**Kick-off: laser welding robot, floor-standing, six axes**

A cell integrator supplies sheet-metal shops that build switchgear cabinets for grid utilities. The utilities' tenders now ask for watched, repeatable welds and for repair on site, which hand welding can't give. The integrator will take 400 robots a year, complete with welding head. The laser, controller and welding table are separate machines.

**Work**
- Payload 25 kg, with its centre up to 100 mm ahead of the tool flange and 100 mm beside its axis.
- Reach to the wrist centre 1,853 mm. First axis: at least 300° of turn.
- Axis speeds, from the floor up: 205, 205, 260, 415, 415 and 880°/s.
- Repeatability ±0.05 mm.
- The seam is watched during welding. Filler wire of 1.2 mm must reach the weld.

**Place**
- Arm sealed to IP67; head closed against dust.
- At most 600 mm wide at the shoulder, because robots work in pairs.
- Floor space 600 x 600 mm. Shoulder axis 750 to 950 mm above the floor.
- At most 340 kg complete, for the customers' hall cranes.

**Must fit**
- Existing robot mounts: four M16 on a 290 mm square.
- Tools to ISO 9409-1-50-4-M6.
- The controller: 200 V three-phase, 1 kW mean, through two size 16B connectors.
- A 1,080 nm fibre with QBH plug, bent no tighter than 100 mm radius. Cooling water at 4 bar.

**Service:** any motor is changed on site without parting the arm's links.

**Cost:** works cost of €24,000, without laser, controller and fibre.

We are a machine builder with our own machining and assembly. We can't cut hypoid or spiral gears, and the tooling budget doesn't cover steel moulds.

# The design

**1. What the joints have to hold**

The payload's centre can lie √(200² + 100²) = 224 mm from the fifth axis, J5, whose axis is 100 mm behind the flange.

I split the reach into 75 mm from J1 to J2, 905 mm of lower arm, and a forearm of 865 mm set 120 mm above J3: 75 + 905 + √(865² + 120²) = 1,853 mm.

Static moments with the arm stretched level, using estimated link masses:

- J2: payload 245 N x 2.00 m = 490 N m; links 112 kg at a mean of 0.71 m = 780 N m. Together about 1,270 N m.
- J3: 245 x 1.10 + 49 kg at 0.30 m = about 410 N m.
- J4 and J5: 245 x 0.224, plus the wrist's own weight = 57 N m.
- J6: 245 x 0.100 = 25 N m.

**2. Keeping the shoulder under 600 mm**

A J2 motor outboard of its reducer is easy to reach. But the reducer's back is 236 mm from the centre plane and the motor is 223 mm long. That side alone would reach 459 mm, and the shoulder about 715 mm.

So the motor lies inside the lower arm's hub, coaxial with the reducer in the left cheek. A hollow journal on the right carries the other side and passes the cables. The shoulder is 512 mm over its covers. J3 repeats this one size smaller.

For a motor change, the journal and the steel carrier with bearing and seal come off the right side. The motor follows through the bore behind them, and the reducer keeps the links together.

**3. Six drives**

A motor on J1's axis would block the cables' straight way up. J1's motor therefore stands aside and drives a hollow reducer through spur gears of 20 and 68 teeth. J4 does the same with 27 and 53 teeth.

| Axis | Total ratio | Motor speed at full axis speed | Torque needed / rated |
|---|---|---|---|
| J1 | 125 | 4,270 rpm | acceleration only / 800 N m |
| J2 | 145 | 4,920 rpm | 1,270 / 1,460 N m |
| J3 | 113 | 4,850 rpm | 410 / 550 N m |
| J4 | 63 | 4,350 rpm | 57 / 80 N m |
| J5 | 63 | 4,360 rpm | 57 / 67 N m |
| J6 | 31 | 4,550 rpm | 25 / 37 N m |

All motors turn at up to 5,000 rpm. J2's and J3's ride on the link that they move, which saves them one turn in each ratio. For the same reason J2's motor gives 12 N m x 144 x 0.85 = 1,470 N m, and the reducer is rated at 1,500. The remaining 190 N m are for the process hose's weight. At J2's peak of 3,750 N m, each of the twelve M10 screws in the reducer's output, the weakest ring, carries 3,750 / 0.068 / 12 = 4.6 kN. Friction holds 47 kN x 0.12 = 5.6 kN. A torque wrench's scatter can use up that margin, so their tightening has to be worked out before release.

**4. A wrist without hypoid gears**

Hypoid gears would be compact, but we can't cut them. J5 and J6 have motors across the forearm, with toothed belts under the side covers. J5's belt turns its reducer directly. J6's turns a cross shaft and a bought mitre pair ahead of its 31:1 reducer. There the torque is only 90 / 31 / 0.75 = 3.9 N m at peak, or 123 N of belt pull on the 31.8 mm pulley radius.

**5. Castings that suit 400 a year**

Links milled from solid would waste most of the block. Permanent moulds are outside the tooling budget. Sand casting needs only patterns and cores, and it gives closed shapes with the cables inside, so this choice serves the cost aim.

- Turret, lower arm, elbow housing and forearm: A356, tempered to T6. Iron would weigh 2.7 times as much, and J2 and J3 carry most of it. The lower arm's waist is 248 x 186 mm, less shallow hollows front and back, with 8 mm walls. Taken as a box, it sees about 10 MPa at J2's peak, so stiffness and pouring set the wall.
- Base: ductile iron, since it doesn't move.
- Covers: sand cast A356, faced, on rubber gaskets squeezed from 1.5 to 1.2 mm.
- Pedestal: welded S235 tube and plate, 190 mm high. J2 comes to 840 mm.

The castings need draft, open core prints and milled seats that a cutter reaches from outside.

**6. Stopping a runaway**

At 205°/s the stretched, laden arm, of about 194 kg m², holds ½ x 194 x 3.58² = 1,240 J about J1. A rigid stop would pass that blow into the castings. I use a 24 mm steel pin that bends. Its plastic moment is 24³/6 x 750 MPa = 1,730 N m, so it takes the energy in 41° and is then replaced. But the motor can add 2,450 N m x 0.2 rad = 490 J, which bends it to 57° or more, where it can slip over its lug: it must be resized before release. J3's 20 mm pin yields only at 1,000 N m / 13 mm = 77 kN; whether the cast prong bears that has to be worked out. J2 has rubber buffers only.

**7. Cables inside, process hose outside**

The motor cables rise through J1's tube and pass the hollow journals and J4's tube. They lie in a loop round J1, J2 and J3. J1's loop is 920 mm long, so 170° twists it by at most 185° a metre. J4's run has only 500 mm for 200°, or 400° a metre: it must be lengthened unless the cables are rated for that.

The fibre, water, gas, wire and camera leads can't share that path: the wire conduit alone is 12 mm across. They run outside in one sleeve, through two flared bushes and a closed saddle above the elbow that swivels 30° each way. I allow 200 N of hose pull. At the foot's mouth the 16 mm post sees 200 x 158 / 402 = 79 MPa. Just below, at the hole for its cross pin, 20 N m on about 230 mm³ give nearly 90 MPa, against 235 for S235. Notches and fatigue aren't in these figures and must still be reckoned.

**8. The head**

Two mirrors fold the beam, so that the fibre and the nozzle stand side by side. The second passes visible light to a camera straight above the weld. Lenses of 125 and 220 mm put the focus about 10 mm under the nozzle. Four screws centre the focusing lens. Glass drawers protect the optics at both ends. A jointed stalk holds the wire guide. The blocks are milled from 6061 and anodised.

**9. Making**

- Cast and milled: base, links, covers.
- Turned: drive flanges, journals, seal carriers, tubes, pins, tool flange.
- Laser cut: pedestal plates, lids, brackets, the saddle's strips, sides and pads.
- Hobbed and case-hardened: four spur gears.
- Die cut: gaskets, buffers, stop pads.
- Bought: motors, reducers, bearings, seals, belts, mitre gears, optics.

**10. Assembly**

1. Weld and paint the pedestal.
2. Fit J1's motor, tube and reducer to the base; bolt the base down.
3. Bolt the turret to the reducer through its lid opening.
4. Hang the lower arm between the cheeks. Reducer from the left; motor, carrier and journal from the right. Repeat at the elbow.
5. Add J4's drive and the forearm. Draw in and clip the cables, and close the connector panel.
6. Fit the wrist with its motors and belts, and plug the motors in; grease; close the covers.
7. Mount post, head and hose.

**11. Check against the brief**

- Payload and its offset: rated torque is enough on every axis without the hose's pull. J5 has the least left for that, 10 N m, or 28 N at the fibre plug's 357 mm from its axis, so the pull must be kept below it; the tilting load on the reducers' bearings is to be tested.
- Reach: met, 1,853 mm. J1's turn: met, 340°.
- Speeds: met within the motors' 5,000 rpm for short moves. Lifting the stretched, laden arm at full speed takes 1,270 x 3.58 / 0.85 = 5.3 kW from J2's 3 kW motor, and J3 is overloaded likewise, so how long they can do it has to be worked out from their torque curves, then tested; if that is too short, they need larger motors.
- Repeatability: to be tested. Encoders sit on the motors only, so reducer play counts.
- Seam watching and filler wire: met, by the camera and the wire guide; the wire feeder isn't part of the robot.
- IP67: to be tested, mostly through the elbow's leak-test port. The head's blocks meet on plain metal faces, so its closing against dust is to be tested too.
- Shoulder width: met, 512 mm. Floor space: met by the pedestal, 500 x 500 mm, but **missed** by the process hose, whose slack needs room behind it. That loop lies outside the 600 x 600 mm, and the arm sweeps the space above it, so it can't be hung up: will the integrator give it the floor? Shoulder height: met, 840 mm.
- Mass: about 290 kg, estimated; to be weighed.
- Robot mounts: met by the base (four M16 on 290 mm), which also fits them without its pedestal. Tool flange (four M6 on 50 mm), connectors (two 16B), 200 V (all motors) and QBH (its receiver): met.
- Mean power of 1 kW: to be tested.
- Water at 4 bar: fittings are rated for 10; joints to be tested.
- Fibre bend: **missed**. The last 69 mm into the plug turn through 56°, a radius of 70 mm at best. A longer, gentler exit would stand higher over the head. It's needed before release all the same: at 100 mm radius, 56° take 100 x 0.977 = 98 mm, and other wrist poses can bend the fibre further. So the sleeve must release it earlier still, into a bend limiter that locks above 100 mm. How early, and how long the limiter must be, has to be worked out over the turns of J5 and J6, together with the hose's way over the head.
- Motor change: met. J2's motor, 166 mm over its corners, leaves by a 172 mm bore, and J3's, 115 mm, by one of 122. J1's motor comes out downwards, so the base must first be lifted off its pedestal. It must then be bolted to trestles before anyone reaches under it; and since J2's and J3's brakes leave with their motors, the arm must hang in slings before either is unbolted, and the tool be propped before J4's to J6's are.
- Cost: not shown; the parts list has to be costed before release. Sand castings, belts and bought mitre gears serve it.

Weak spots, all still open:

- J2's end stops: **missed**. Its buffers can't absorb a full-speed overrun; the castings would meet. One that breaks could drop the arm, so before release J2 needs stops that yield as J1's pin does, sized for the arm's energy and its weight; they may cost some of J2's travel. Yielding over 15°, they would take up to 1,240 J, as about J1, and 1,270 x 0.262 = 330 J from the weight. That is 1,570 / 0.262 = 6,000 N m, or 30 kN at the front buffers' 200 mm, and the motor's push comes on top. How much travel to give up, and how the lower arm's 8 mm wall and the turret's 12 mm can carry such a force, has to be worked out. The model doesn't have these stops yet, nor the fibre's earlier release and bend limiter: it still has J2's rubber buffers and the tight fibre exit.
- The hose stands about one turn each way from J4 and J6 together, less than the bare axes allow. Cell programs must respect that, and keep the head and the hose post off the arm. Will the integrator set both as limits in the controller?
- Some shrinkage is likely in the turret's right cheek and the base's foot rim and deck. The first castings should be cut open or X-rayed there.

design.py (build123d, millimetres) builds the pieces and their assembly, and ends with product, the parts list, where each made piece names the folder of its shop programs. Its other words: bodies: what moves as one, the first standing still; joins: how the copies of a body hold; joints: a tree, each at 0 in the pose drawn; stops: copies that meet at the end of a range; couples: gears, screws, belts and cables; order: each copy with the way it comes from, and how far; show: about six seconds of the product at work; stands: false if it is held, hung or bolted down; mounted: what a wall, door or bench holds; carries: the load of its use; yearly: how many are made in a year; spec: the ratings, loads, sizes and flows of such a product; drives: what moves each axis; tools: tool points with their payload; harnesses: wires and cables with their ends, holds and runs, cut to length. Part 1 of 6:

FILE: design.py
"""Six-axis laser welding robot: a sealed 25 kg arm of 1853 reach on a pedestal, with welding head, wire guide and hose saddle."""
import math
from bisect import bisect
from collections import defaultdict, namedtuple
from functools import cache
from itertools import accumulate

from build123d import *


def circle_of(pcd, angles, at=(0, 0)):
    """Points on a bolt circle: at the angles given, or so many evenly spaced from half a step."""
    angles = [(k + 0.5) * 360 / angles for k in range(angles)] if isinstance(angles, int) else angles
    return [(at[0] + pcd / 2 * math.cos(math.radians(a)), at[1] + pcd / 2 * math.sin(math.radians(a))) for a in angles]


def corners(w, h=None, at=(0, 0)):
    return [(at[0] + i * w / 2, at[1] + j * (h or w) / 2) for i, j in ((1, 1), (-1, 1), (-1, -1), (1, -1))]


# ---------------------------------------------------------------- axes and pose
PEDESTAL_H = 190
J2_AHEAD, J2_UP = 75, 650
ARM_L, J4_UP, FOREARM_L, FLANGE_L = 905, 120, 865, 100
POSE = {"J1": 14, "J2": -30.5, "J3": -52, "J4": 0, "J5": 21.5, "J6": 0}
# These are the bare arm's ranges; a cell's program keeps head and post from meeting the arm, and J4 and J6 together within one turn each way
LIMITS = {"J1": (-170, 170), "J2": (-110, 130), "J3": (-82, 221), "J4": (-200, 200), "J5": (-145, 145), "J6": (-270, 270)}
OVERTRAVEL = 1  # degrees from the ends of J1's and J3's ranges to their hard stops

# ---------------------------------------------------------------- shop standards
PITCH = {3: 0.5, 4: 0.7, 5: 0.8, 6: 1, 8: 1.25, 10: 1.5, 12: 1.75, 16: 2, 24: 1.5}
CLEAR = {3: 3.4, 4: 4.5, 5: 5.5, 6: 6.6, 8: 9, 10: 11, 12: 13.5, 16: 18}
HEAD = {3: 5.5, 4: 7, 5: 8.5, 6: 10, 8: 13, 10: 16, 12: 18, 16: 24}  # ISO 4762
SINK = {3: 6.5, 4: 7.6, 5: 9.5, 6: 11, 8: 14.5, 10: 17.5}
KEYS = {10: (3, 3, 1.8), 12: (4, 4, 2.5), 14: (5, 5, 3), 16: (5, 5, 3), 19: (6, 6, 3.5)}  # DIN 6885: width, height, depth in the shaft
KEY_L, KEY_CHAMFER = 10, 0.2
POINT = 140  # carbide drills
PLAY = 0.04  # comes off every pilot's diameter
WIDE_PLAY = 0.1  # off the large pilots of reducers, drive flanges and journals
TIGHT = 0.04  # press fits of tubes and large bearing rings: twice the 0.01 + 0.01 that bore and seat are held to
BOND = 0.03  # a bonded bearing's seat is bored this far over size, for the retaining compound
LEAD = 0.5  # lead-in chamfers
MOUTH, MOUTH_ANGLE = 1.25, 30  # a side, and degrees: the cone that leads an O-ring into its bore; the steepest chamfer mill sets the angle
DRAFT = math.tan(math.radians(1.5))
GASKET_T, GASKET_GAP = 1.5, 1.2
CORD, CORD_GAP, CORD_WAY = 2, 1.5, 2.8  # O-rings: squeezed by a quarter, in grooves that they fill to three quarters
STRETCH = 0.02  # of an O-ring on its pilot
END_WASHERS = {3: (13, 2.5), 4: (16, 3), 5: (22, 3.5), 6: (32, 4)}  # countersunk shaft end washers, by their screws
WASHERS = {4: (4.3, 9, 0.8), 5: (5.3, 10, 1), 6: (6.4, 12, 1.6), 12: (13, 24, 2.5)}  # ISO 7089
HARD_WASHERS = {6: (6.4, 12, 1.6), 8: (8.4, 16, 1.6), 10: (10.5, 20, 2)}  # a class 12.9 screw's preload presses 6061 with 210 to 220 MPa under them
WIDE_WASHER = (8.4, 18, 2)  # and A356 with 150 under this one
P_CLIPS = {14: (12, 0.8, 1.5, 5, 14, 6.48, 292), 16: (12, 0.8, 1.5, 5, 14.5, 7, 294)}  # by the bundle: band's width and thickness, liner, screw and its distance, liner's run and arc
DIAMOND_PINS = {4: (3, 6, 5, 1), 6: (4, 8, 10, 1.5)}  # by the head: the shank's diameter and length, the head's length, and the width of its two lands
BOND_GAP = 0.025  # their shanks are set in retaining compound, and turned true before it cures
END_GAP = 0.3  # a shaft ends this far inside its gear, so that the washer clamps the gear
SHIM = 0.5  # nominal; each is chosen to set its gears' mesh
PLUG_PITCH = 1  # DIN 906 and DIN 908, M8 x 1
MARK_W = 3.6  # zero marks: on each axis a ridge or notch faces another across the joint

# ---------------------------------------------------------------- pedestal
FLOOR_W, FLOOR_T, FLOOR_R, ANCHOR_PITCH = 500, 12, 6, 430
TOP_W, TOP_T, TOP_R = 400, 24, 40
COLUMN_W, COLUMN_WALL, COLUMN_R = 250, 8, 20
COLUMN_H = PEDESTAL_H - FLOOR_T - TOP_T
GUSSET_T, GUSSET_FOOT, GUSSET_TOP, GUSSET_SNIPE, GUSSET_PITCH = 12, 115, 55, 12, 180

# ---------------------------------------------------------------- base and J1; z from the base's underside
FOOT_W, FOOT_T, FOOT_R, FOOT_PITCH = 343, 28, 26, 290
BASE_W, BASE_R, BASE_WALL, BASE_TAPER = 324, 102, 7, 0.02
BASE_SHOULDER, BASE_H, BASE_NECK = 328, 357, 308
BOX_BACK, BOX_W = 194, 216
WINDOW_W, WINDOW_H, WINDOW_Z, PANEL_LAP, PANEL_T, PANEL_FRAME_T = 160, 170, 135, 18, 12, 14
J1_SEAT, J1_DECK, J1_GEAR, J1_RING, J1_LEDGE, J1_OUT = 240, 258, 261, 296, 322, 372
J1_MOTOR_WAY, J1_PAD_D, J1_RING_D, DECK_T = 45, 160, 270, 10
J1_TUBE_D, J1_TUBE_TOP = 45, 396
BASE_CLIP = (-36, -8, 78)  # the harness's clip on its bar
BAR_D, BAR_W, RUNG_D, RUNG_L = 12, 18, 14, 26  # cast bars for the harness's clips and ties
# J1's stop: a pin outside the turret meets a padded lug on the base. In a crash it bends, by 41 degrees under the 1240 J of the stretched and laden arm, and is changed.
J1_STOP_R, J1_STOP_WAY, J1_PIN, J1_PIN_TIP, J1_PIN_M = 172, 135, (24, 120), 333, 8
J1_PIN_BOSS, J1_PIN_HELD, J1_PIN_FLOOR, J1_RELIEF = 50, 58, 6, (8, 30)  # its socket, and the room that it bends in
J1_LUG_R, STOP_PAD, STOP_PAD_Z = 178, (22, 20, 3), 335
J1_GALLERY, J1_PASSAGES = (120, 8), (104, 3, 14)  # grease rises through the reducer's passages into a gallery under the turret
J1_OUTLET_WAY, J1_OUTLET_R, J1_OUTLET_BOSS, OUTLET_M, OUTLET_PITCH = 220, 177, 26, 12, 1.5  # and leaves by a plug in the skirt
J1_MARK = (100, -146)  # from J1

# ---------------------------------------------------------------- turret; origin on J2
SKIRT_Z, TURRET_FLOOR, SADDLE_Z, TURRET_WALL, TURRET_SOLE = -290, -256, -182, 12, 18
BOWL = [(SKIRT_Z, -240, 92, 165, 2, 2), (-270, -240, 98, 168, 2, 2.2), (-245, -236, 110, 183, 2.2, 3.2), (-215, -226, 118, 201, 2.6, 5.5),
        (-176, -210, 112, 205, 2.8, 8)]  # z, back, front, half width, fullness at the back and at the front
CHEEK = [(0, 0, 137), (-45, -105, 120), (55, -165, 52)]  # the outline runs round these circles
CHEEK_CROWN = [(0, -5, 57), (-37, -72, 88), (63, -130, 38)]
CHEEK_IN, CHEEK_FLOOR, CHEEK_OUT, CHEEK_RIM, GAP_R = 167, 186, 210, 20, 45
SHOULDER_COVER_H, COVER_WALL, COVER_SEAT = 45, 5, 8
CHEEK_SCREWS = [(-59, 112), (67, 108), (127, 6), (110, -106), (70, -204), (-46, -215), (-152, -130), (-124, 28)]
RAMP = 108  # from J2 to the ramps that carry the buffers
BUFFER_L, BUFFER_W, BUFFER_T = 56, 22, 6
BUFFERS = {"front": (200, 78), "rear": (258, 40)}  # from J2 along the ramp, and to each side
HOSE_EYE = (-165.5, -197, -105)
EYES = [(-82, -188, 122), (20, 188, 148)]
CHEEK_PAD, FLOOR_BRACKET = (-22, -184, -140), (48, -20)  # seats of the harness brackets; the second by radius and angle about J1
CHEEK_BOSS_X, CHEEK_MOUNTS = 140, [(196, 30), (196, -6)]  # on the left cheek's front, tapped for the user's equipment
TURRET_EARTH = (50, -184, -160)
LID_HOLE, LID_D, LID_PCD, LID_T = 176, 208, 192, 3
DATA_L, DATA_H, DATA_Y, DATA_Z, DATA_PITCH = 134, 28, 184, -268, 114

# ---------------------------------------------------------------- lower arm; x from J2 to J3, z to the rear
HUB_R, HUB_END_R, HUB_HALF, HUB_WEB, ARM_WALL = 122, 135, 163, 35, 8
HUB_SEAM = (123.7, -99, 1.6)  # radius, y and round of the seam on the hub
ARM = [(0, -152, 147, 120, 78, 60), (60, -148, 138, 117, 74, 60), (130, -141, 127, 108, 62, 60), (210, -136, 120, 99, 50, 59), (310, -133, 116, 95, 44, 57),
       (410, -133, 115, 93, 42, 56), (510, -136, 120, 93, 43, 56), (600, -142, 128, 94, 46, 56), (680, -146, 139, 95, 50, 56), (760, -145, 143, 96, 52, 56),
       (850, -140, 140, 96, 52, 56)]  # x, right, left, half depth, half of each flat side, width of the shoulders beside it
ARM_EDGE = 33  # degrees by which the shoulders break away from the flat sides
VALLEY = [(110, -14, 111), (215, -14, 92), (320, -14, 82), (425, -12, 73), (530, -7, 58), (635, -2, 35), (740, 0, 9)]  # down the front: x, y, and its floor from the arm's middle
PRONG = [(0, 0, 116), (-200, 0, 88)]  # about J3
PRONG_CROWN = [(0, 0, 96), (-192, 0, 62)]
PRONG_IN, PRONG_OUT, PRONG_RIM, ELBOW_COVER_H = 121, 152, 19, 42
PRONG_EYE = (ARM_L, 140, PRONG[0][2])  # seat of the upper hose guide
PRONG_SCREWS = [(x, s * z) for x, z in ((48, 95), (-90, 95), (-250, 60)) for s in (1, -1)]
CROTCH_X, THROAT_X, THROAT_HALF, STEP_X = 620, 748, 97, 790
CROTCH_ARCS = [(60, 32), (160, 30)]  # from the crotch outward: radius and degrees; a third arc runs into the throat
SCOOP_R, SCOOP_X, SCOOP_Z, SCOOP_SLOPE = 85, 410, 89, 13.5
NOSE_RELIEF = (186, 174, 75)  # behind the crotch, for the elbow's nose
ARM_CLIP = (182, -46, -10)
HAND_AT, HAND_Z, HAND_D, HAND_LID_D, HAND_SCREWS = (195, -35), 91, 90, 118, (105, 6)  # hand hole over that clip
J3_STOP_R, J3_PIN, J3_PIN_Y, J3_LUG_R, J3_LUG_Y = 122, (20, 55), 95, 12, 108  # a pin in the left prong meets a lug on the elbow
ARM_EARTH = (788, -138, -44)
PRONG_PAD = (735, -114, 22)  # seat of the harness bracket
PRONG_WINDOW = (100, 96, 30, (718, 0))

# ---------------------------------------------------------------- elbow housing; origin on J4 above J3
ELBOW_BACK, ELBOW_NOSE, ELBOW_HALF, ELBOW_BOSS_R, ELBOW_WALL = -112, 200, 118, 107, 7
ELBOW = [(ELBOW_BACK, -172, 18, 73, 2.7, 2.7), (-65, -212, 52, 86, 2.8, 2.8), (0, -231, 71, 92, 2.8, 2.7), (60, -218, 77, 92, 2.8, 2.6), (110, -190, 79, 90, 2.6, 2.5),
         (150, -152, 79, 86, 2.6, 2.4), (180, -114, 79, 82, 2.4, 2.3), (ELBOW_NOSE, -92, 79, 80, 2.2, 2.2)]  # x, bottom, top, half width, fullness below and above
HATCH = [(0, -52, 64), (0, -102, 64)]
HATCH_CROWN = [(0, -60, 40), (0, -98, 40)]
HATCH_RIM, REAR_COVER_H = 17, 26
HATCH_SCREWS = [(s * 39, z) for z in (-13, -141) for s in (1, -1)]
ELBOW_CLIP, ELBOW_BRIDGE = (-66, -18, -88), ((30, 0, 12), (-1, 0, 0))  # both leave the J4 motor its way out through the hatch
ELBOW_EARTH = (-101, 0, -140)
POST_X, POST_PAD = 85, 84
SIDE_PAD_X, SIDE_PAD_Y, SIDE_PAD_Z = 118, 88, -12

# ---------------------------------------------------------------- forearm and wrist; same origin
J4_FACE, FOREARM_X, J4_OUT, J4_WEB, ROOT_D = 229, 230, 275, 289, 156
J4_BOLT_X, J4_BOSS_W, J4_BOSS_H = 310, 63, 96  # the milled boss under J4's bolts
FORE_HAND_X, FORE_HAND_Z = 333, -53  # a hand hole opens on them from below
FORE_HALF_H, FORE_HALF_W, FORE_FLAT, FORE_EDGE, FORE_WALL = 60, 91, 28, 68, 6
SEAM_X, SEAT_Y, COVER_Y, BULGE_END = 505, 62, 82, 690
BAY_X, BAY_HALF, BULKHEAD_X, FORK_X, FORK_HALF, CHANNEL_Y = 522, 45, 738, 750, 39, 45
FORE_SCREWS = [(x, s * z) for x, z in ((516, 52), (624, 52), (732, 52), (840, 52), (912, 28)) for s in (1, -1)]
FORE_MOUNTS = [(x, s * y) for x, y in ((532, 54), (800, 50), (830, 50)) for s in (1, -1)]  # tapped, for the user's equipment
CROWN_MOUNTS = (26, 40, (484, 0))  # four more: their pitches and middle
COVER_DIMPLES = [(530, 20), (900, 20), (900, -20)]
FORE_BRIDGE, FORE_EARTH = ((480, 0, 0), (0.87, 0, 0.5)), (614, 39)
ACCESS_M, ACCESS_PITCH, ACCESS_L = 16, 1.5, 10  # plugs in the bulkhead, through whose holes J4's bolts are driven

LEDGE_Y, LEDGE_T, LEDGE_EDGE, LEDGE_X = 54, 10, 33, 603  # the wrist motors' ledges: on the left ahead of that x, on the right behind it
PLATE_L, PLATE_W, PLATE_T, PLATE_SCREWS, PLATE_SLIDE = 66, 87, 7, (44, 77), 3
BELT_PITCH, BELT_W, BELT_BACK, BELT_LAND, BELT_SPAN = 5, 9, 1.17, 0.57, {"J5": 200, "J6": 300}  # HTD 5M
BELT_TOOTH = [(0.58, 1.94), (1.07, 1.61), (1.44, 0.97), (1.8, 0)]  # half of one: along the belt, and under the land
PULLEY_TEETH, PULLEY_IN, PULLEY_OUT, PULLEY_HUB, PULLEY_RIM, PULLEY_RECESS = 40, 65, 76.5, 24, (70, 1.5), (18, 3.5)
PULLEY_GROOVE = (3.25, 3.05, 2.16, 1.48)  # width at mouth and floor, depth, corner

WRIST_HALF, WRIST_R, NOSE_FACE, NOSE_HALF, CHAMBER_D = 37.5, 48, 51, 42, 38
FORK_OUT, J5_BEARING, J5_SEAL = 58, (60, 78, 10), (60, 78, 7)
WRIST_BOLTS = circle_of(48, [180 + 43 * (k - 2.5) for k in range(6)])  # through trunnion and body into the J5 reducer
WRIST_PORTS = [(0, s * 10) for s in (1, -1)]
CROSS_BEARING, CROSS_IN = (12, 28, 8), 26.5
BEVEL_MODULE, BEVEL_TEETH, BEVEL_FACE, BEVEL_BORE, BEVEL_HUB, BEVEL_IN, BEVEL_BACK = 1.5, 20, 7, 10, 22, 11, 24
TOOL_D, TOOL_PCD, TOOL_RECESS, TOOL_T = 63, 50, 31.5, 10  # ISO 9409-1-50-4-M6
TOOL_SPIGOT, TOOL_BOLTS, TOOL_PIN = 24, circle_of(44, 8), (22, 0)  # on the J6 reducer the spigot centres it and one diamond pin clocks it

# ---------------------------------------------------------------- drives
Motor = namedtuple("Motor", "square corner pilot pilot_h pcd m flange shaft shaft_l end_m stator brake length cap")
LARGE = Motor(130, 22, 110, 5, 145, 8, 12, 19, 40, 6, 118, 158, 188, 86)
LONG = LARGE._replace(stator=153, brake=193, length=223)
MEDIUM = Motor(90, 15, 80, 3, 100, 6, 9, 16, 30, 5, 95, 123, 150, 60)
SMALL = Motor(60, 7, 50, 3, 70, 4, 7, 14, 30, 5, 76, 112, 138, 38)
Pivot = namedtuple("Pivot", "half web_in web_out bore flange_d flange_t pcd m out_face out_d back case_front out_pcd out_m "
                            "rim_d rim_t rim_pcd pilot motor_face motor bearing seal carrier_d neck way input_seal journal_pcd journal_t")
J2 = Pivot(half=HUB_HALF, web_in=CHEEK_IN, web_out=188, bore=184, flange_d=222, flange_t=28, pcd=204, m=8, out_face=138, out_d=160, back=236, case_front=150,
           out_pcd=136, out_m=10, rim_d=244, rim_t=20, rim_pcd=222, pilot=200, motor_face=108,
           motor=LONG, bearing=(150, 176, 13), seal=(150, 170, 8), carrier_d=196, neck=172, way=134, input_seal=(40, 62, 7), journal_pcd=212, journal_t=8)
J3 = Pivot(half=ELBOW_HALF, web_in=PRONG_IN, web_out=137, bore=140, flange_d=183, flange_t=16, pcd=168, m=6, out_face=100, out_d=120, back=172, case_front=113,
           out_pcd=100, out_m=8, rim_d=178, rim_t=14, rim_pcd=162, pilot=146, motor_face=78,
           motor=MEDIUM, bearing=(100, 125, 13), seal=(100, 120, 8), carrier_d=146, neck=122, way=88, input_seal=(30, 47, 7), journal_pcd=168, journal_t=7)
RING_BOLTS, JOURNAL_BOLTS, CARRIER_SCREWS, CARRIER_M, OUTPUT_ANGLES = 16, 8, 8, 4, [q + a for q in range(0, 360, 90) for a in (-22, 0, 22)]
Hollow = namedtuple("Hollow", "case_d case_from case_to seat flange_d flange_t bolts m out_d out_from out_face out_bolts out_m sleeve_d way wheel_from wheel_to wheel_bolts wheel_m module pinion wheel face_ring")
J1 = Hollow(case_d=210, case_from=303, case_to=355, seat=J1_LEDGE, flange_d=250, flange_t=20, bolts=(232, 12), m=10, out_d=190, out_from=300, out_face=J1_OUT,
            out_bolts=(150, range(0, 360, 40)), out_m=12, sleeve_d=76, way=49, wheel_from=J1_GEAR, wheel_to=281, wheel_bolts=(63, 6), wheel_m=5, module=2, pinion=20, wheel=68, face_ring=130)
J4 = Hollow(case_d=112, case_from=223, case_to=265, seat=J4_FACE, flange_d=140, flange_t=15, bolts=(128, [90 + s * a for a in (20, 58, 96, 134) for s in (1, -1)]), m=6, out_d=96,
            out_from=226, out_face=J4_OUT, out_bolts=(76, [q + a for q in (90, 270) for a in (-36, 0, 36)]), out_m=8,
            sleeve_d=44, way=24, wheel_from=211, wheel_to=221, wheel_bolts=(34, 4), wheel_m=4, module=1, pinion=27, wheel=53, face_ring=55)
J4_TUBE_D, J4_FLOOR, J4_COLLAR_T, J4_DOWELS = 22, 210, 1.5, (128, [13, 167])
J4_MOTOR_X, J4_PORT_X, J4_PORTS = 188, 215, (51, 270)
Compact = namedtuple("Compact", "pilot pilot_from seat flange_d top bolts m out_d out_face shaft")
J5 = Compact(pilot=J5_BEARING[1], pilot_from=31, seat=53, flange_d=96, top=FORK_OUT, bolts=(88, 12), m=4, out_d=62, out_face=21, shaft=17)
J6 = Compact(pilot=34, pilot_from=26, seat=NOSE_FACE, flange_d=75, top=88, bolts=(65, 12), m=3, out_d=54, out_face=FLANGE_L - TOOL_T, shaft=15)
J6_SINK = 9
REDUCTION = {"J1": 36.75, "J2": 145, "J3": 113, "J4": 32, "J5": 63, "J6": 31}

# ---------------------------------------------------------------- connector panel
STUD_L = 6  # of the standoffs
SOCKET_AT, SOCKET_CUT, SOCKET_SCREWS = {"power": (0, -55), "signal": (0, -5)}, (86, 35), (103, 32)  # heavy-duty size 16B
BOARD_AT, BOARD_L, BOARD_W, BOARD_T, BOARD_HOLES, BOARD_STAND = (0, 52), 110, 56, 1.6, (100, 46), 8
BATTERY_SCREWS = [(s * 66, BOARD_AT[1]) for s in (1, -1)]
EARTH_AT = (68, -30)

# ---------------------------------------------------------------- hose post; z from its pad
POST_D, POST_PIN, POST_H, POST_FOOT_D, POST_BOSS_D, POST_FOOT_H, POST_PCD = 22, 16, 160, 58, 30, 22, 46
SADDLE_R, SADDLE_ARC, SADDLE_W, SADDLE_H, SADDLE_T = 260, 22, 36, 40, 2
ROOF_R = SADDLE_R + SADDLE_H - SADDLE_T
SADDLE_PAD, SADDLE_PAD_ARC, POST_PLATE_ARC = (24, SADDLE_W, 6), 5.5, 9  # two steel pads are welded between the saddle and the plate on the post
POST_PLATE_R = round(math.sqrt(SADDLE_R ** 2 - (SADDLE_PAD[0] / 2) ** 2), 1) - SADDLE_PAD[2] - SADDLE_T
COLLAR_W, COLLAR_L, COLLAR_R, COLLAR_ARC = 45, 14, 3, 20.4  # square tube round each end of the saddle
BUSH_BORE, BUSH_MOUTH, BUSH_D, BUSH_L = 46, 58, 62, 54  # the hose slides through a bush on the turret and one behind the elbow
BAND_W, BAND_T, GUIDE_UP = 8, 2, 39  # each lies in a band on a stud, its axis this far from the seat
BRACKET_L, BRACKET_W, BRACKET_H, BRACKET_T, BRACKET_HOLES, BRACKET_TIES = 26, 28, 50, 2, [(3, 7), (3, -7)], (17, 44)

# ---------------------------------------------------------------- welding head; origin on the tool flange, x ahead
ADAPTER_T, PAD_T, SIDE_T, SIDE_FROM, SIDE_TO = 12, 2, 8, -28, 46
HEAD_FROM, HEAD_TO, HEAD_W, HEAD_H = 14, 182, 84, 78
FIBRE_X, NOZZLE_X, STACK_W, STACK_PITCH, BEAM_D = 62, 115, 52, 40, 22
COLLIMATOR_H, CAMERA_BLOCK_H, FOCUS_H, NOZZLE_BLOCK_H, CONE_L, TIP_L = 107, 58, 53, 50, 113, 16
HEAD_SCREWS, SIDE_SCREWS, STALK_AT = corners(15, 58, (29.5, 0)), [(ADAPTER_T / 2, z) for z in (-24, 0, 24)], (-17, 0)
LENS_D, LENS_T, LENS_SEAT, GLASS_D, GLASS_T = 30, 4, 25, 26, 2
CELL_D, CELL_FLOOR, CELL_FLOAT, CELL_SCREW_Z = 36, 3, 1.5, 42  # the focusing lens is shifted so far each way, to centre the beam in the nozzle
COLLIMATOR_F, FOCUS_F, SILICA = 125, 220, 1.45  # focal lengths, and the glass's index
QBH_H, FIBRE_PLUG_H, CAMERA_LENS_H, CAMERA_H, FITTING_H, MODULE_H, THROTTLE_Z = 68, 104, 72, 38, 19, 100, 13
DRAWER_W, DRAWER_H = 30, 8
GLASS_SEAL, SEAL_RAMP = (21, 3), 1  # bore and fitted height of the glass's seal, 3.3 when free, and the height of the ramps that press it down
SEAL_PRESS = 0.1  # the seal's rim over its seat in the drawer
HOLDER_D, HOLDER_L, HOLDER_PCD, MIRROR_T = 36, 60, 44, 3
QBH_SCREWS, MODULE_SCREWS = corners(41, 16), [(166, -32), (166, 2)]
MODULE_Y = (MODULE_SCREWS[0][1] + MODULE_SCREWS[1][1]) / 2
COOLER_T, COOLER_W, COOLER_H, COOLER_SCREWS, COOLER_PORTS = 12, 44, 84, [(-12, -30), (-12, 30)], (-24, -2)
WATER_PORTS = [(30, -23), (52, -23)]
HOLDER_TURNS = {FIBRE_X: -45, NOZZLE_X: 135}
LIGHT_PORT = (166, -8)  # under the monitor
STOP_W, STOP_H, STOP_SCREWS = 56, 44, corners(46, 34)
SIDE_BLANKS, FRONT_BLANKS = [(56, 20), (56, -20), (85, -14), (145, 29)], corners(70, 64)  # screws that close spare mounting holes
FIBRE_BEND, FIBRE_ARC = 70, 56  # the fibre's radius from the sleeve into its plug, and the degrees of that bend
HOSE_L = 4950  # from the cabinet to the head; what the axes draw out lies in a loop behind the pedestal
PLUG_TIE = (24, 0, 9)  # from the plug's tail to the sleeve's end, which is tied to it


# ================================================================ modelling helpers
LEFT, RIGHT, AHEAD, DOWN = Rot(-90, 0, 0), Rot(90, 0, 0), Plane.YZ.location, Rot(180, 0, 0)  # they turn a piece's z to +y, -y, +x, -z
LOW = (Align.CENTER, Align.CENTER, Align.MIN)


def flipped(points):
    """The same points, seen from the other side of their plane."""
    return [(p[0], -p[1], *p[2:]) for p in points]


def face(way, at):
    """The plane that looks along way, at that coordinate."""
    normal = Vector(*[(way[1] == k) * (1 if way[0] == "+" else -1) for k in "XYZ"])
    return Plane(Vector(*[(way[1] == k) * at for k in "XYZ"]), (0, normal.X, 0) if way[1] == "X" else (1, 0, 0), normal)


def turned(profile):
    """A solid of revolution about z through (diameter, z); a third number rounds that corner."""
    with BuildPart() as part:
        with BuildSketch(Plane.XZ) as section:
            Polygon(*[(p[0] / 2, p[1]) for p in profile], align=None)
            for d, z, radius in (p for p in profile if len(p) == 3):
                fillet(section.vertices().sort_by_distance((d / 2, z, 0))[0], radius)
        revolve(axis=Axis.Z)
    return part.part


def rod(d, a, b):
    a, b = Vector(a), Vector(b)
    return Solid.make_cylinder(d / 2, (b - a).length, Plane(a, z_dir=b - a))


def tie_bridge(at, along, length):
    """Two bars cast from wall to wall along y, and a rung between them that the harness is tied to."""
    ends = Vector(at), Vector(at) + Vector(along) * RUNG_L
    return rod(RUNG_D, *ends) + [rod(BAR_D, p - (0, length, 0), p + (0, length, 0)) for p in ends]


def clip_seat(at, out, along):
    """Under a P-clip: z out of the face, y along the bundle, and the screw at +x."""
    return Plane(at, Vector(along).cross(Vector(out)), out)


CLIP_SEATS = {"base": (16, clip_seat(BASE_CLIP, (-1, 0, 0), (0, 0, 1))), "lower arm": (16, clip_seat(ARM_CLIP, (0, 0, 1), (1, 0, 0))),
              "elbow": (14, clip_seat(ELBOW_CLIP, (-1, 0, 0), (0, 0, 1)))}


def clip_bar(link, length):
    """Cast from wall to wall under that link's clip."""
    return CLIP_SEATS[link][1] * prism(face("+X", -length), oblong(BAR_W, BAR_D, 2, (0, -BAR_D / 2)), 2 * length)


def clip_thread(link):
    size, seat = CLIP_SEATS[link]
    m, reach = P_CLIPS[size][3:5]
    return Tapped("clip screw", seat, [(reach, 0)], m, BAR_D + 2)


def clip_height(size):
    """Of the bundle's axis."""
    return size / 2 + sum(P_CLIPS[size][1:3])


def block(x0, x1, y0, y1, z0, z1):
    return Solid.make_box(abs(x1 - x0), abs(y1 - y0), abs(z1 - z0), Plane((min(x0, x1), min(y0, y1), min(z0, z1))))


def oblong(w, h, r, at=(0, 0)):
    with BuildSketch() as sketch:
        with Locations(at):
            RectangleRounded(w, h, r)
    return sketch.face()


def disc(d):
    return Face(Wire.make_circle(d / 2))


def hull(circles, inset=0.0):
    """The outline of a belt round circles (x, y, r), given anticlockwise."""
    ways = []
    for a, b in zip(circles, circles[1:] + circles[:1]):
        ways.append(math.atan2(b[1] - a[1], b[0] - a[0]) - math.acos((a[2] - b[2]) / math.dist(a[:2], b[:2])))
    on = lambda c, t: (c[0] + (c[2] - inset) * math.cos(t), c[1] + (c[2] - inset) * math.sin(t), 0)
    edges = []
    for k, c in enumerate(circles):
        start, end = ways[k - 1], ways[k]
        edges.append(Edge.make_three_point_arc(on(c, start), on(c, start + (end - start) % math.tau / 2), on(c, end)))
        edges.append(Edge.make_line(on(c, end), on(circles[(k + 1) % len(circles)], end)))
    return Face(Wire(edges))


def lofted(sections, ruled=True):
    return Solid.make_loft([s.outer_wire() for s in sections], ruled)


def prism(plane, outline, depth):
    return Solid.extrude(plane * outline, plane.z_dir * depth)


def oval(x, y0, y1, half, n0, n1):
    """A section across X, y0 to y1 long and half to each side of the parting; n0, n1 at its two ends: 2 an ellipse, 6 nearly square. Both halves lean in by the draft."""
    y, reach, edges = (y0 + y1) / 2, (y1 - y0) / 2, []
    for high in (half, -half):
        lean, turns = DRAFT * half, [k * math.pi / 400 for k in range(401)]
        power = lambda t: 2 / (n1 if t < math.pi / 2 else n0)
        rise = [math.sin(t) ** power(t) if 0 < k < 400 else 0 for k, t in enumerate(turns)]
        fine = [Vector(x, y + (reach - lean * r) * math.copysign(abs(math.cos(t)) ** power(t), math.cos(t)), high * r) for t, r in zip(turns, rise)]
        run = [0, *accumulate((b - a).length for a, b in zip(fine, fine[1:]))]
        spots = [(bisect(run, s := run[-1] * k / 12) - 1, s) for k in range(1, 12)]
        points = [fine[0], *(fine[i] + (fine[i + 1] - fine[i]) * ((s - run[i]) / (run[i + 1] - run[i])) for i, s in spots), fine[-1]]
        ways = [Vector(0, -lean, way * high).normalized() * (run[-1] / 12) for way in (1, -1)]
        edges.append(Edge.make_spline(points, ways, parameters=list(range(13)), scale=False))
    return Wire(edges)


def flowing(rows, at, wall=0.0, count=14, section=oval):
    """A smooth solid through rows (x, y0, y1, half, and two more sizes of the section), parted on the plane at; with wall, the room inside it."""
    if wall:
        near = [(rows[max(k - 1, 0)], rows[min(k + 1, len(rows) - 1)]) for k in range(len(rows))]
        rows = [(r[0], *(r[i] + way * wall * math.hypot(1, (b[i] - a[i]) / (b[0] - a[0])) for i, way in ((1, 1), (2, -1), (3, -1))), *r[4:]) for r, (a, b) in zip(rows, near)]
    steps = [math.hypot(b[0] - a[0], max(abs(v - u) for u, v in zip(a[1:4], b[1:4]))) for a, b in zip(rows, rows[1:])]
    rates = [[(v - u) / h for u, v in zip(a, b)] for a, b, h in zip(rows, rows[1:], steps)]
    slopes = [rates[0], *([2 * p * q / (p + q) if p * q > 0 else 0 for p, q in zip(a, b)] for a, b in zip(rates, rates[1:])), rates[-1]]
    sections = []
    for i in range(count):
        s, k = i * sum(steps) / (count - 1), 0
        while k < len(steps) - 1 and s > steps[k]:
            s, k = s - steps[k], k + 1
        t, h = s / steps[k], steps[k]
        sections.append(at * section(*[(1 + 2 * t) * (1 - t) ** 2 * a + t * (1 - t) ** 2 * h * p + t * t * (3 - 2 * t) * b + t * t * (t - 1) * h * q
                                       for a, b, p, q in zip(rows[k], rows[k + 1], slopes[k], slopes[k + 1])]))
    return Solid.make_loft(sections)


def dome(rim, crown, height, curve, wall=0.0):
    """A cover's body on z = 0: it rises from the rim's circles to the crown's through (share of the way in, share of the height)."""
    mix = lambda f: [tuple(a + (b - a) * f for a, b in zip(p, q)) for p, q in zip(rim, crown)]
    return lofted([Pos(0, 0, (height - wall) * up) * hull(mix(f), wall * (1 - 0.6 * f)) for f, up in curve], ruled=False)


# Machined features. Each lies under a plane that looks at the tool.
Drilled = namedtuple("Drilled", "note plane points d depth ream point", defaults=[False, POINT])
Tapped = namedtuple("Tapped", "note plane points m depth pitch", defaults=[None])  # coarse, if no pitch is given
Sunk = namedtuple("Sunk", "note plane points m sink depth washer", defaults=[False])  # counterbored for a cap screw, or for its hardened washer
Seat = namedtuple("Seat", "note plane at d depth fit", defaults=[False])  # a fit is H7, with a lead-in
Pocket = namedtuple("Pocket", "note plane outline depth")
Mouth = namedtuple("Mouth", "note plane at d")  # of a bore that an O-ring enters
Track = namedtuple("Track", "note plane r turn d depth")  # a curved slot, so many degrees to each side of +x
Ramp = namedtuple("Ramp", "note plane y length depth")  # a lead-in of 30 degrees on the edge at +y


@cache
def cutter(*steps, point=POINT, lead=0):
    """What a tool leaves: steps of (diameter, depth), and the drill's point."""
    profile, top = [(0, 0), (steps[0][0] + 2 * lead, 0)], lead
    for d, depth in steps:
        profile += [(d, -top)] * bool(top) + [(d, -depth)]
        top = depth
    return turned([*profile, (0, -top - (d / 2 / math.tan(math.radians(point / 2)) if point else 0))])


def sink_d(f):
    return HARD_WASHERS[f.m][1] + 1 if f.washer else SINK[f.m]


def washer_sink(m):
    """The depth that takes a screw's head and its hardened washer."""
    return m + HARD_WASHERS[m][2] + 0.5


def ramp_run(depth):
    return depth / math.tan(math.radians(30))


def mouth_depth(angle=MOUTH_ANGLE):
    return MOUTH / math.tan(math.radians(angle))


def zero_notch(plane, w, h, at, depth=6):
    return Pocket("zero mark", plane, oblong(w, h, MARK_W / 2 - 0.05, at), depth)


def track_outline(f, less=0):
    with BuildSketch(mode=Mode.PRIVATE) as slot:
        SlotArc(Edge.make_three_point_arc(*circle_of(2 * f.r, [-f.turn, 0, f.turn])), f.d - less)
    return slot.face()


def removed(f):
    if isinstance(f, Pocket):
        return [prism(f.plane, f.outline, -f.depth)]
    if isinstance(f, Seat):
        return [f.plane * Pos(*f.at) * cutter((f.d, f.depth), point=False, lead=LEAD * f.fit)]
    if isinstance(f, Mouth):
        return [f.plane * Pos(*f.at) * turned([(0, 0), (f.d + 2 * MOUTH, 0), (f.d - 2 * MOUTH, -2 * mouth_depth()), (0, -2 * mouth_depth())])]
    if isinstance(f, Track):
        return [prism(f.plane, track_outline(f), -f.depth)]
    if isinstance(f, Ramp):
        wedge = Face(Wire.make_polygon([(f.y, 0), (f.y - ramp_run(f.depth), 0), (f.y, -f.depth)]))
        return [f.plane * prism(face("+X", -f.length / 2), wedge, f.length)]
    if isinstance(f, Tapped):
        pitch = f.pitch or PITCH[f.m]
        tool = cutter((f.m, f.depth), (f.m - pitch, f.depth + 2.5 * pitch))
    else:
        tool = cutter((sink_d(f), f.sink), (CLEAR[f.m], f.depth)) if isinstance(f, Sunk) else cutter((f.d, f.depth), point=f.point)
    return [f.plane * Pos(*p) * tool for p in f.points]


def machine(features):
    """Cuts the features from the part that is being built."""
    add([solid for f in features for solid in removed(f)], mode=Mode.SUBTRACT)


PRESSURE = math.radians(20)


def half_tooth(module, count, r):
    """Half the angle of an involute tooth at that radius, with 0.06 module of backlash."""
    involute = lambda a: math.tan(a) - a
    return (math.pi / 2 - 0.06) / count + involute(PRESSURE) - involute(math.acos(min(module * count / 2 * math.cos(PRESSURE) / r, 1)))


def teeth(module, count):
    """A spur gear's outline, with a tooth on +x."""
    pitch = module * count / 2
    base, root, tip = pitch * math.cos(PRESSURE), pitch - 1.25 * module, pitch + module
    half = lambda r: half_tooth(module, count, r)
    at = lambda r, a: (r * math.cos(a), r * math.sin(a), 0)
    flank, edges = [max(base, root), (max(base, root) + tip) / 2, tip], []
    for k in range(count):
        a = k * math.tau / count
        for s in (-1, 1):
            edges.append(Edge.make_three_point_arc(*[at(r, a + s * half(r)) for r in flank]))
            if base > root:
                edges.append(Edge.make_line(at(root, a + s * half(base)), at(base, a + s * half(base))))
        edges.append(Edge.make_three_point_arc(at(tip, a - half(tip)), at(tip, a), at(tip, a + half(tip))))
        edges.append(Edge.make_line(at(root, a + half(root)), at(root, a + math.tau / count - half(root))))
    return Face(Wire(edges))


def keyway_top(d):
    return d / 2 + KEYS[d][1] - KEYS[d][2] + 0.3


def keyed_bore(d, z0, z1):
    return rod(d, (0, 0, z0), (0, 0, z1)) + block(0, keyway_top(d), -KEYS[d][0] / 2, KEYS[d][0] / 2, z0, z1)


def key_outline(d, length, z, less=0):
    w = KEYS[d][0]
    return hull([(0, z + s * (length - w) / 2, (w - less) / 2) for s in (1, -1)])


def keyseat(d, z):
    return Pocket("keyseat", face("+X", d / 2), key_outline(d, KEY_L, z), KEYS[d][2])


def milled(blank, features):
    with BuildPart() as part:
        add(blank)
        machine(features)
    return part.part


def with_features(profile, features):
    """A turned piece, then milled and drilled."""
    return milled(turned(profile), features)


def flat_piece(outline, thickness, *holes):
    """A plate with holes, each set given as (diameter, points)."""
    with BuildPart() as plate:
        with BuildSketch():
            add(outline)
            for d, points in holes:
                with Locations(*points):
                    Circle(d / 2, mode=Mode.SUBTRACT)
        extrude(amount=thickness)
    return plate.part


# ================================================================ outer bodies of the castings
UPRIGHT = Plane((0, 0, 0), (0, 0, 1), (0, 1, 0))  # rows along z, long in x, parted on y = 0
LEVEL = Plane.XZ  # rows along x, long in z, parted on y = 0
CONED = [(0, 0), (0.025, 0.2), (0.12, 0.38), (0.38, 0.6), (0.7, 0.83), (1, 1)]
ROUNDED = [(0, 0), (0.07, 0.27), (0.2, 0.53), (0.38, 0.76), (0.66, 0.93), (1, 1)]


def base_section(z, wall=0):
    return Pos(0, 0, z) * oblong(BASE_W - 2 * (wall + BASE_TAPER * z), BASE_W - 2 * (wall + BASE_TAPER * z), BASE_R - wall - BASE_TAPER * z)


def box_section(z, wall=0):
    back = BOX_BACK - wall - BASE_TAPER * z
    return Pos(0, 0, z) * oblong(back, BOX_W - 2 * (wall + BASE_TAPER * z), 14 - wall, (-back / 2, 0))


def panel_pad(stock=0):
    pad = lambda z, w, out: Pos(0, 0, z) * oblong(24 + out, w, 0.1, (-BOX_BACK + 12 - out / 2, 0))
    return lofted([pad(0, WINDOW_W + 2 * PANEL_LAP + 12, 3 * stock), pad(WINDOW_Z + WINDOW_H / 2 + PANEL_LAP, WINDOW_W + 2 * PANEL_LAP + 2, stock)])


J1_LUG_TURN = 180 - LIMITS["J1"][1] - OVERTRAVEL - math.degrees(math.asin(J1_PIN[0] / 2 / J1_STOP_R))  # from the lug's middle to the face of each pad


def lug_section(z):
    back, reach = STOP_PAD[2] + DRAFT * (z - STOP_PAD_Z), J1_LUG_R + DRAFT * (BASE_H - z)
    flank = [tuple((Rot(0, 0, J1_LUG_TURN) * Pos(r, -back, z)).position) for r in (reach, BASE_NECK / 2 - 6)]
    return Rot(0, 0, J1_STOP_WAY + 180) * Face(Wire.make_polygon(flank + flipped(flank)[::-1]))


@cache
def base_skin():
    with BuildPart() as base:
        add(lofted([base_section(0), base_section(BASE_SHOULDER)]))
        add(lofted([box_section(0), box_section(BASE_SHOULDER)]))
        add(lofted([oblong(FOOT_W, FOOT_W, FOOT_R), Pos(0, 0, FOOT_T) * oblong(FOOT_W - 2, FOOT_W - 2, FOOT_R - 1)]))
        add(turned([(0, BASE_SHOULDER - 5), (BASE_NECK, BASE_SHOULDER - 5), (BASE_NECK - 2, BASE_H), (0, BASE_H)]))
        add(panel_pad())
        add(lofted([lug_section(BASE_SHOULDER - 1), lug_section(BASE_H - 1)]))
        pointer = [(BASE_NECK / 2 - 6, 0, 6), (BASE_NECK / 2 + 1, 0, MARK_W / 2)]  # J1 zero mark
        add(Rot(0, 0, math.degrees(math.atan2(*J1_MARK[::-1]))) * lofted([Pos(0, 0, z) * hull(pointer, -grow) for z, grow in ((BASE_SHOULDER - 1, 0.8), (BASE_H - 1, 0))]))
    return base.part


def ramp_plane(which):
    """Origin on J2, x along the lower arm at that end of its travel, z away from the ramp."""
    a = math.radians(LIMITS["J2"][which == "front"])
    return Plane((0, 0, 0), (math.sin(a), 0, math.cos(a)), Vector(-math.cos(a), 0, math.sin(a)) * math.copysign(1, a))


def turret_gaps(grow=0):
    """The trough between the cheeks: level in the middle, falling to the front and the rear."""
    trough = lambda floor: prism(face("+X", -400), oblong(2 * (CHEEK_IN + grow), 600 + 2 * grow, GAP_R + grow, (0, floor + 300)), 800)
    return [trough(SADDLE_Z), *(ramp_plane(k) * trough(-RAMP) for k in BUFFERS)]


J1_AT = (-J2_AHEAD, 0)
J1_PIN_AT, J1_PIN_TOP = circle_of(2 * J1_STOP_R, [J1_STOP_WAY], J1_AT)[0], J1_PIN_TIP + J1_PIN[1] - J2_UP
J1_PIN_MOUTH = J1_PIN_TOP - J1_PIN_HELD
J1_OUTLET = Plane((*circle_of(2 * J1_OUTLET_R, [J1_OUTLET_WAY], J1_AT)[0], DATA_Z), (0, 0, 1), circle_of(2, [J1_OUTLET_WAY])[0])


@cache
def turret_blank():
    with BuildPart() as turret:
        add(lofted([face("-Y", y) * hull(CHEEK, -0.02 * (CHEEK_OUT - abs(y))) for y in (-CHEEK_OUT, 0, CHEEK_OUT)]))
        add(flowing(BOWL, UPRIGHT, count=9))
        for x, y, z in EYES:
            add(lofted([face("-Y", k) * oblong(w, w + 10, 4, (x, z - 22.5)) for k, w in ((0, 46), (math.copysign(CHEEK_OUT - 2, y), 38))]))
        slot = [(-J2_AHEAD + s * DATA_PITCH / 2, DATA_Z, 19) for s in (1, -1)]
        add(lofted([face("-Y", -120) * hull(slot, -2), face("-Y", -DATA_Y) * hull(slot)]))
        x, y = J1_MARK[0] - J2_AHEAD, J1_MARK[1]
        pad = [(x + s * 7, DATA_Z, 9) for s in (1, -1)]
        add(lofted([face("-Y", -100) * hull(pad, -2), face("-Y", y) * hull(pad)]))
        add(rod(MARK_W, (x, y + 0.3, DATA_Z - 7), (x, y + 0.3, DATA_Z + 7)))  # J1 zero mark
        z = sum(z for _, z in CHEEK_MOUNTS) / 2
        add(lofted([face("-Y", y) * oblong(30 + 2 * grow, 58 + 2 * grow, 5, (CHEEK_BOSS_X - 15, z)) for y, grow in ((0, 4), (CHEEK_OUT - 2, 0))]))
        add(rod(MARK_W, (CHEEK_BOSS_X + 3.7, 1, 0), (CHEEK_BOSS_X + 0.1, CHEEK_FLOOR - 2, 0)))  # J2 zero mark
        x, y = J1_PIN_AT
        socket = [(x, y, J1_PIN_BOSS / 2), (x, 0, J1_PIN_BOSS / 2 + 2.5)]
        add(lofted([Pos(0, 0, z) * hull(socket, inset) for z, inset in ((J1_PIN_MOUTH - 8, 20), (J1_PIN_MOUTH - 1, 0), (SADDLE_Z + 1, 0), (SADDLE_Z + 5, 20))]))
        add(J1_OUTLET * lofted([Pos(0, 0, -depth) * hull([(0, y, J1_OUTLET_BOSS / 2 + depth / 12) for y in (0, 1 + 1.2 * depth)]) for depth in (0, 24)]))
    return turret.part


@cache
def turret_skin():
    with BuildPart() as turret:
        add(turret_blank())
        for gap in turret_gaps():
            add(gap, mode=Mode.SUBTRACT)
    return turret.part


def arm_section(x, right, left, half, flat, shoulder):
    """Two flat sides, which lean in from the parting by the draft; from an edge on each, a round shoulder runs into the front and the back."""
    lean = DRAFT * flat
    knee = lean + (half - flat) * math.tan(math.radians(ARM_EDGE))
    with BuildLine(mode=Mode.PRIVATE) as outline:
        for z in (1, -1):
            for y, s in ((right, 1), (left, -1)):
                Line((x, y, 0), (x, y + s * lean, z * flat))
                Bezier((x, y + s * lean, z * flat), (x, y + s * knee, z * half), (x, y + s * shoulder, z * half))
            Line((x, right + shoulder, z * half), (x, left - shoulder, z * half))
    return Wire(outline.edges())


def arm_body(wall=0):
    return flowing([(*row, flat - wall / 3, shoulder - wall) for *row, flat, shoulder in ARM], Plane.XY, wall, 18, arm_section)


def fork_gap(grow=0):
    """The room between the lower arm's prongs."""
    with BuildPart() as gap:
        with BuildSketch(Plane.XY.offset(-200)):
            with BuildLine():
                at, heading = Vector(CROTCH_X - grow, 0), Vector(0, 1)
                for radius, arc in CROTCH_ARCS:
                    edge = JernArc(at, heading, radius + grow, -arc)
                    at, heading = edge @ 1, edge % 1
                edge = JernArc(at, heading, (THROAT_HALF + grow - at.Y) / (1 - heading.X), sum(arc for _, arc in CROTCH_ARCS) - 90)
                edge = Line(edge @ 1, (THROAT_X, THROAT_HALF + grow))
                run, rise = STEP_X - THROAT_X, PRONG_IN - THROAT_HALF
                for s in (1, -1):
                    edge = JernArc(edge @ 1, edge % 1, (run ** 2 + rise ** 2) / (4 * rise) - s * grow, 2 * s * math.degrees(math.atan2(rise, run)))
                Polyline(edge @ 1, (ARM_L + 200, PRONG_IN + grow), (ARM_L + 200, 0))
                mirror(about=Plane.XZ)
            make_face()
        extrude(amount=400)
    return gap.part


def scoops(grow=0):
    """The valley down the front and the hollows behind the crotch, which the folded forearm and the elbow's nose lie in."""
    valley = lofted([Plane((x, y, -floor - SCOOP_R), (0, 0, -1), (1, 0, 0)) * disc(2 * (SCOOP_R + grow)) for x, y, floor in VALLEY], ruled=False)
    scoop = Pos(SCOOP_X, 0, SCOOP_Z) * Rot(0, SCOOP_SLOPE, 0) * Solid.make_cylinder(SCOOP_R + grow, 380, Plane((-60, 0, SCOOP_R), (0, 0, 1), (1, 0, 0)))
    w, h, r = NOSE_RELIEF
    nose = prism(face("+X", 100 - grow), oblong(w + 2 * grow, h + 2 * grow, r + grow, (0, J4_UP)), 300)
    return [scoop, valley, Pos(ARM_L, 0, 0) * Rot(0, 90 - LIMITS["J3"][1] - OVERTRAVEL, 0) * nose]


@cache
def arm_blank():
    with BuildPart() as arm:
        half = [(2 * HUB_R, 100, 60), (2 * HUB_END_R, 134, 30), (2 * HUB_END_R, HUB_HALF), (0, HUB_HALF)]
        add(LEFT * Rot(0, 0, 180) * turned([*flipped(half)[::-1], *half]))
        with Locations(LEFT * Rot(0, 0, 180) * Pos(0, 0, HUB_SEAM[1])):
            Torus(*HUB_SEAM[::2], mode=Mode.SUBTRACT)
        add(arm_body())
        add(Pos(ARM_L, 0, 0) * prism(face("-Y", PRONG_OUT), hull(PRONG), 2 * PRONG_OUT) - block(0, STEP_X + 10, -THROAT_HALF + 30, THROAT_HALF - 30, -200, 200))
        add(rod(MARK_W, *[(ARM_L + PRONG[0][2] - 0.3, y, 0) for y in (PRONG_IN + 1, PRONG_IN + 20)]))  # J3 zero mark
    return arm.part

@cache
def arm_skin():
    with BuildPart() as arm:
        add(arm_blank())
        add(fork_gap(), mode=Mode.SUBTRACT)
        add(scoops(), mode=Mode.SUBTRACT)
    return arm.part


@cache
def elbow_skin():
    with BuildPart() as elbow:
        add(flowing(ELBOW, LEVEL))
        d = 2 * ELBOW_BOSS_R
        add(Pos(0, 0, -J4_UP) * LEFT * turned([(0, -ELBOW_HALF), (d - 5, -ELBOW_HALF), (d, 0), (d - 5, ELBOW_HALF), (0, ELBOW_HALF)]))
        add(lofted([face("-Y", y) * oblong(w, w - 30, 4, (POST_X, POST_PAD - 15)) for y, w in ((-32, 64), (0, 66), (32, 64))]))
        length = ELBOW_NOSE - SIDE_PAD_X + 12
        add(lofted([face("-Y", y) * oblong(length + g, 40 + g, 8, (ELBOW_NOSE - 4 - length / 2, SIDE_PAD_Z)) for y, g in ((-SIDE_PAD_Y, 0), (0, 5), (SIDE_PAD_Y, 0))]))
        aside = OVERTRAVEL + 2 * math.degrees(math.asin((J3_PIN[0] / 2 + J3_LUG_R) / 2 / J3_STOP_R))
        ends = -90 - LIMITS["J3"][0] + aside, 270 - LIMITS["J3"][1] - aside
        lug = [(x, z - J4_UP, J3_LUG_R) for x, z in circle_of(2 * J3_STOP_R, ends) + circle_of(ELBOW_BOSS_R, [sum(ends) / 2])]
        add(lofted([face("-Y", y) * hull(lug, DRAFT * (y - J3_PIN_Y)) for y in (0, J3_LUG_Y)]))
    return elbow.part


def fore_section(x, half_w=FORE_HALF_W, edge=FORE_EDGE, half_h=FORE_HALF_H, flat=FORE_FLAT):
    """Eight-sided, with a crowned top and bottom."""
    with BuildSketch() as section:
        with BuildLine():
            for s in (1, -1):
                Polyline((s * edge, -s * half_h), (s * half_w, -s * flat), (s * half_w, s * flat), (s * edge, s * half_h))
                ThreePointArc((s * edge, s * half_h), (0, s * (half_h + 2.5)), (-s * edge, s * half_h))
        make_face()
        fillet(section.vertices(), 9)
    return face("+X", x) * section.face()


@cache
def forearm_blank():
    with BuildPart() as forearm:
        add(lofted([fore_section(FOREARM_X, 72, 50, 57, 26), fore_section(320), fore_section(FOREARM_L)]))
        add(Solid.revolve((fore_section(FOREARM_L) & block(0, 1000, -100, 100, 0, 100)).face(), 180, Axis((FOREARM_L, 0, 0), (0, 1, 0))))
        add(AHEAD * turned([(0, FOREARM_X), (ROOT_D, FOREARM_X), (ROOT_D - 2, 295, 150), (112, 390), (0, 390)]))
        add([block(SEAM_X, 1000, s * SEAT_Y, s * 100, -100, 100) for s in (1, -1)], mode=Mode.SUBTRACT)
        add(rod(MARK_W, (FOREARM_L, -1, FORE_HALF_H + 2.2), (FOREARM_L, 8 - SEAT_Y, FORE_HALF_H + 0.6)))  # J5 zero mark
    return forearm.part


def wrist_gap():
    return prism(face("+Z", -100), oblong(300, 2 * FORK_HALF, 8, (FORK_X + 150, 0)), 200)


def side_outline(x0, x1, half, z):
    """Square at the back and round at the front."""
    with BuildSketch() as outline:
        with BuildLine():
            Polyline((x1, half), (x0, half), (x0, -half), (x1, -half))
            ThreePointArc((x1, -half), (x1 + half, 0), (x1, half))
        make_face()
    return Pos(0, 0, z) * outline.face()


def side_cover_body(wall=0):
    """The forearm's cover on z = 0: a bulge over the motors' ends, and a flat over the belt."""
    x, top, flat = SEAM_X + 1 + wall, FORE_HALF_W - SEAT_Y - 1 - wall, COVER_Y - SEAT_Y - wall
    half = FORE_HALF_H - wall
    with BuildPart() as cover:
        add(lofted([side_outline(x, FOREARM_L, half, 0), side_outline(x + 0.2, FOREARM_L, half - 0.3, 6 - wall / 2)]))
        add(lofted([side_outline(x + 0.2, BULGE_END - 15, half - 0.8, 6 - wall / 2), side_outline(x + 1, BULGE_END - FORE_FLAT, FORE_FLAT - wall / 3, top)]))
        add(lofted([side_outline(BULGE_END - 60 + wall, FOREARM_L, half - 0.3, 6 - wall / 2), side_outline(BULGE_END - 20, FOREARM_L, half - 1.5, flat - 5),
                    side_outline(BULGE_END - 8, FOREARM_L, half - 3.5, flat - 1.5), side_outline(BULGE_END - 2, FOREARM_L, half - 7, flat)]))
    return cover.part


# ================================================================ pedestal
def make_floor_plate():
    return flat_piece(oblong(FLOOR_W, FLOOR_W, FLOOR_R), FLOOR_T, (14, corners(ANCHOR_PITCH)), (30, [(0, 0)]))  # the middle hole vents the column


def make_column():
    with BuildPart() as column:
        with BuildSketch():
            RectangleRounded(COLUMN_W, COLUMN_W, COLUMN_R)
            RectangleRounded(COLUMN_W - 2 * COLUMN_WALL, COLUMN_W - 2 * COLUMN_WALL, COLUMN_R - COLUMN_WALL, mode=Mode.SUBTRACT)
        extrude(amount=COLUMN_H)
    return column.part


def make_gusset():
    s = GUSSET_SNIPE  # clears the column's welds
    with BuildPart() as gusset:
        with BuildSketch():
            Polygon((s, 0), (GUSSET_FOOT, 0), (GUSSET_TOP, COLUMN_H), (s, COLUMN_H), (0, COLUMN_H - s), (0, s), align=None)
        extrude(amount=GUSSET_T)
    return gusset.part


def top_plate_features():
    return [Tapped("base bolts", face("+Z", TOP_T), corners(FOOT_PITCH), 16, TOP_T + 5)]


def make_top_plate():
    with BuildPart() as plate:
        extrude(oblong(TOP_W, TOP_W, TOP_R), TOP_T)
        machine(top_plate_features())
    return plate.part


# ================================================================ base
def centres(j):
    return j.module * (j.pinion + j.wheel) / 2


J1_MOTOR_AT = circle_of(2 * centres(J1), [J1_MOTOR_WAY])[0]
J1_MOTOR_BOLTS = circle_of(LARGE.pcd, [J1_MOTOR_WAY + 45 + 90 * k for k in range(4)], J1_MOTOR_AT)
PANEL_SCREWS = [(i * (WINDOW_W + PANEL_LAP) / 2, j * (WINDOW_H + PANEL_LAP) / 2) for i in (-1, 0, 1) for j in (-1, 0, 1) if i or j]
GREASE_PORTS = [(45, J1_DECK + 15), (-45, J1_RING)]  # on each face an inlet, and a vent that is closed once grease shows in it; the air above it stays round the ring and gives the warm grease room
GREASE_FACES = [face("-X", -BOX_BACK + 5), face("+X", BASE_W / 2 - 5)]
FOOT_DOWELS = corners(316, 228)


def base_room():
    with BuildPart() as room:
        for z0, z1 in ((-4, J1_DECK - DECK_T), (J1_DECK, BASE_SHOULDER - DECK_T)):
            for section in (base_section, box_section):
                add(lofted([section(z0, BASE_WALL), section(z1, BASE_WALL)]))
        add([rod(d, (*at, J1_SEAT), (*at, J1_DECK - 1)) for d, at in ((J1_PAD_D, J1_MOTOR_AT), (J1_TUBE_D + 20, (0, 0)))], mode=Mode.SUBTRACT)
        add(rod(J1_RING_D, (0, 0, J1_RING), (0, 0, BASE_H)), mode=Mode.SUBTRACT)
        add(prism(face("-X", -BOX_BACK), Pos(0, WINDOW_Z) * panel_outline(), -PANEL_FRAME_T), mode=Mode.SUBTRACT)
        add(rod(J1.case_d - 8, (0, 0, J1_DECK + 5), (0, 0, BASE_H + 1)))
        add(prism(face("-X", -BOX_BACK + 20), oblong(WINDOW_W, WINDOW_H, 12, (0, WINDOW_Z)), 30))
        add(clip_bar("base", 180), mode=Mode.SUBTRACT)
    return room.part
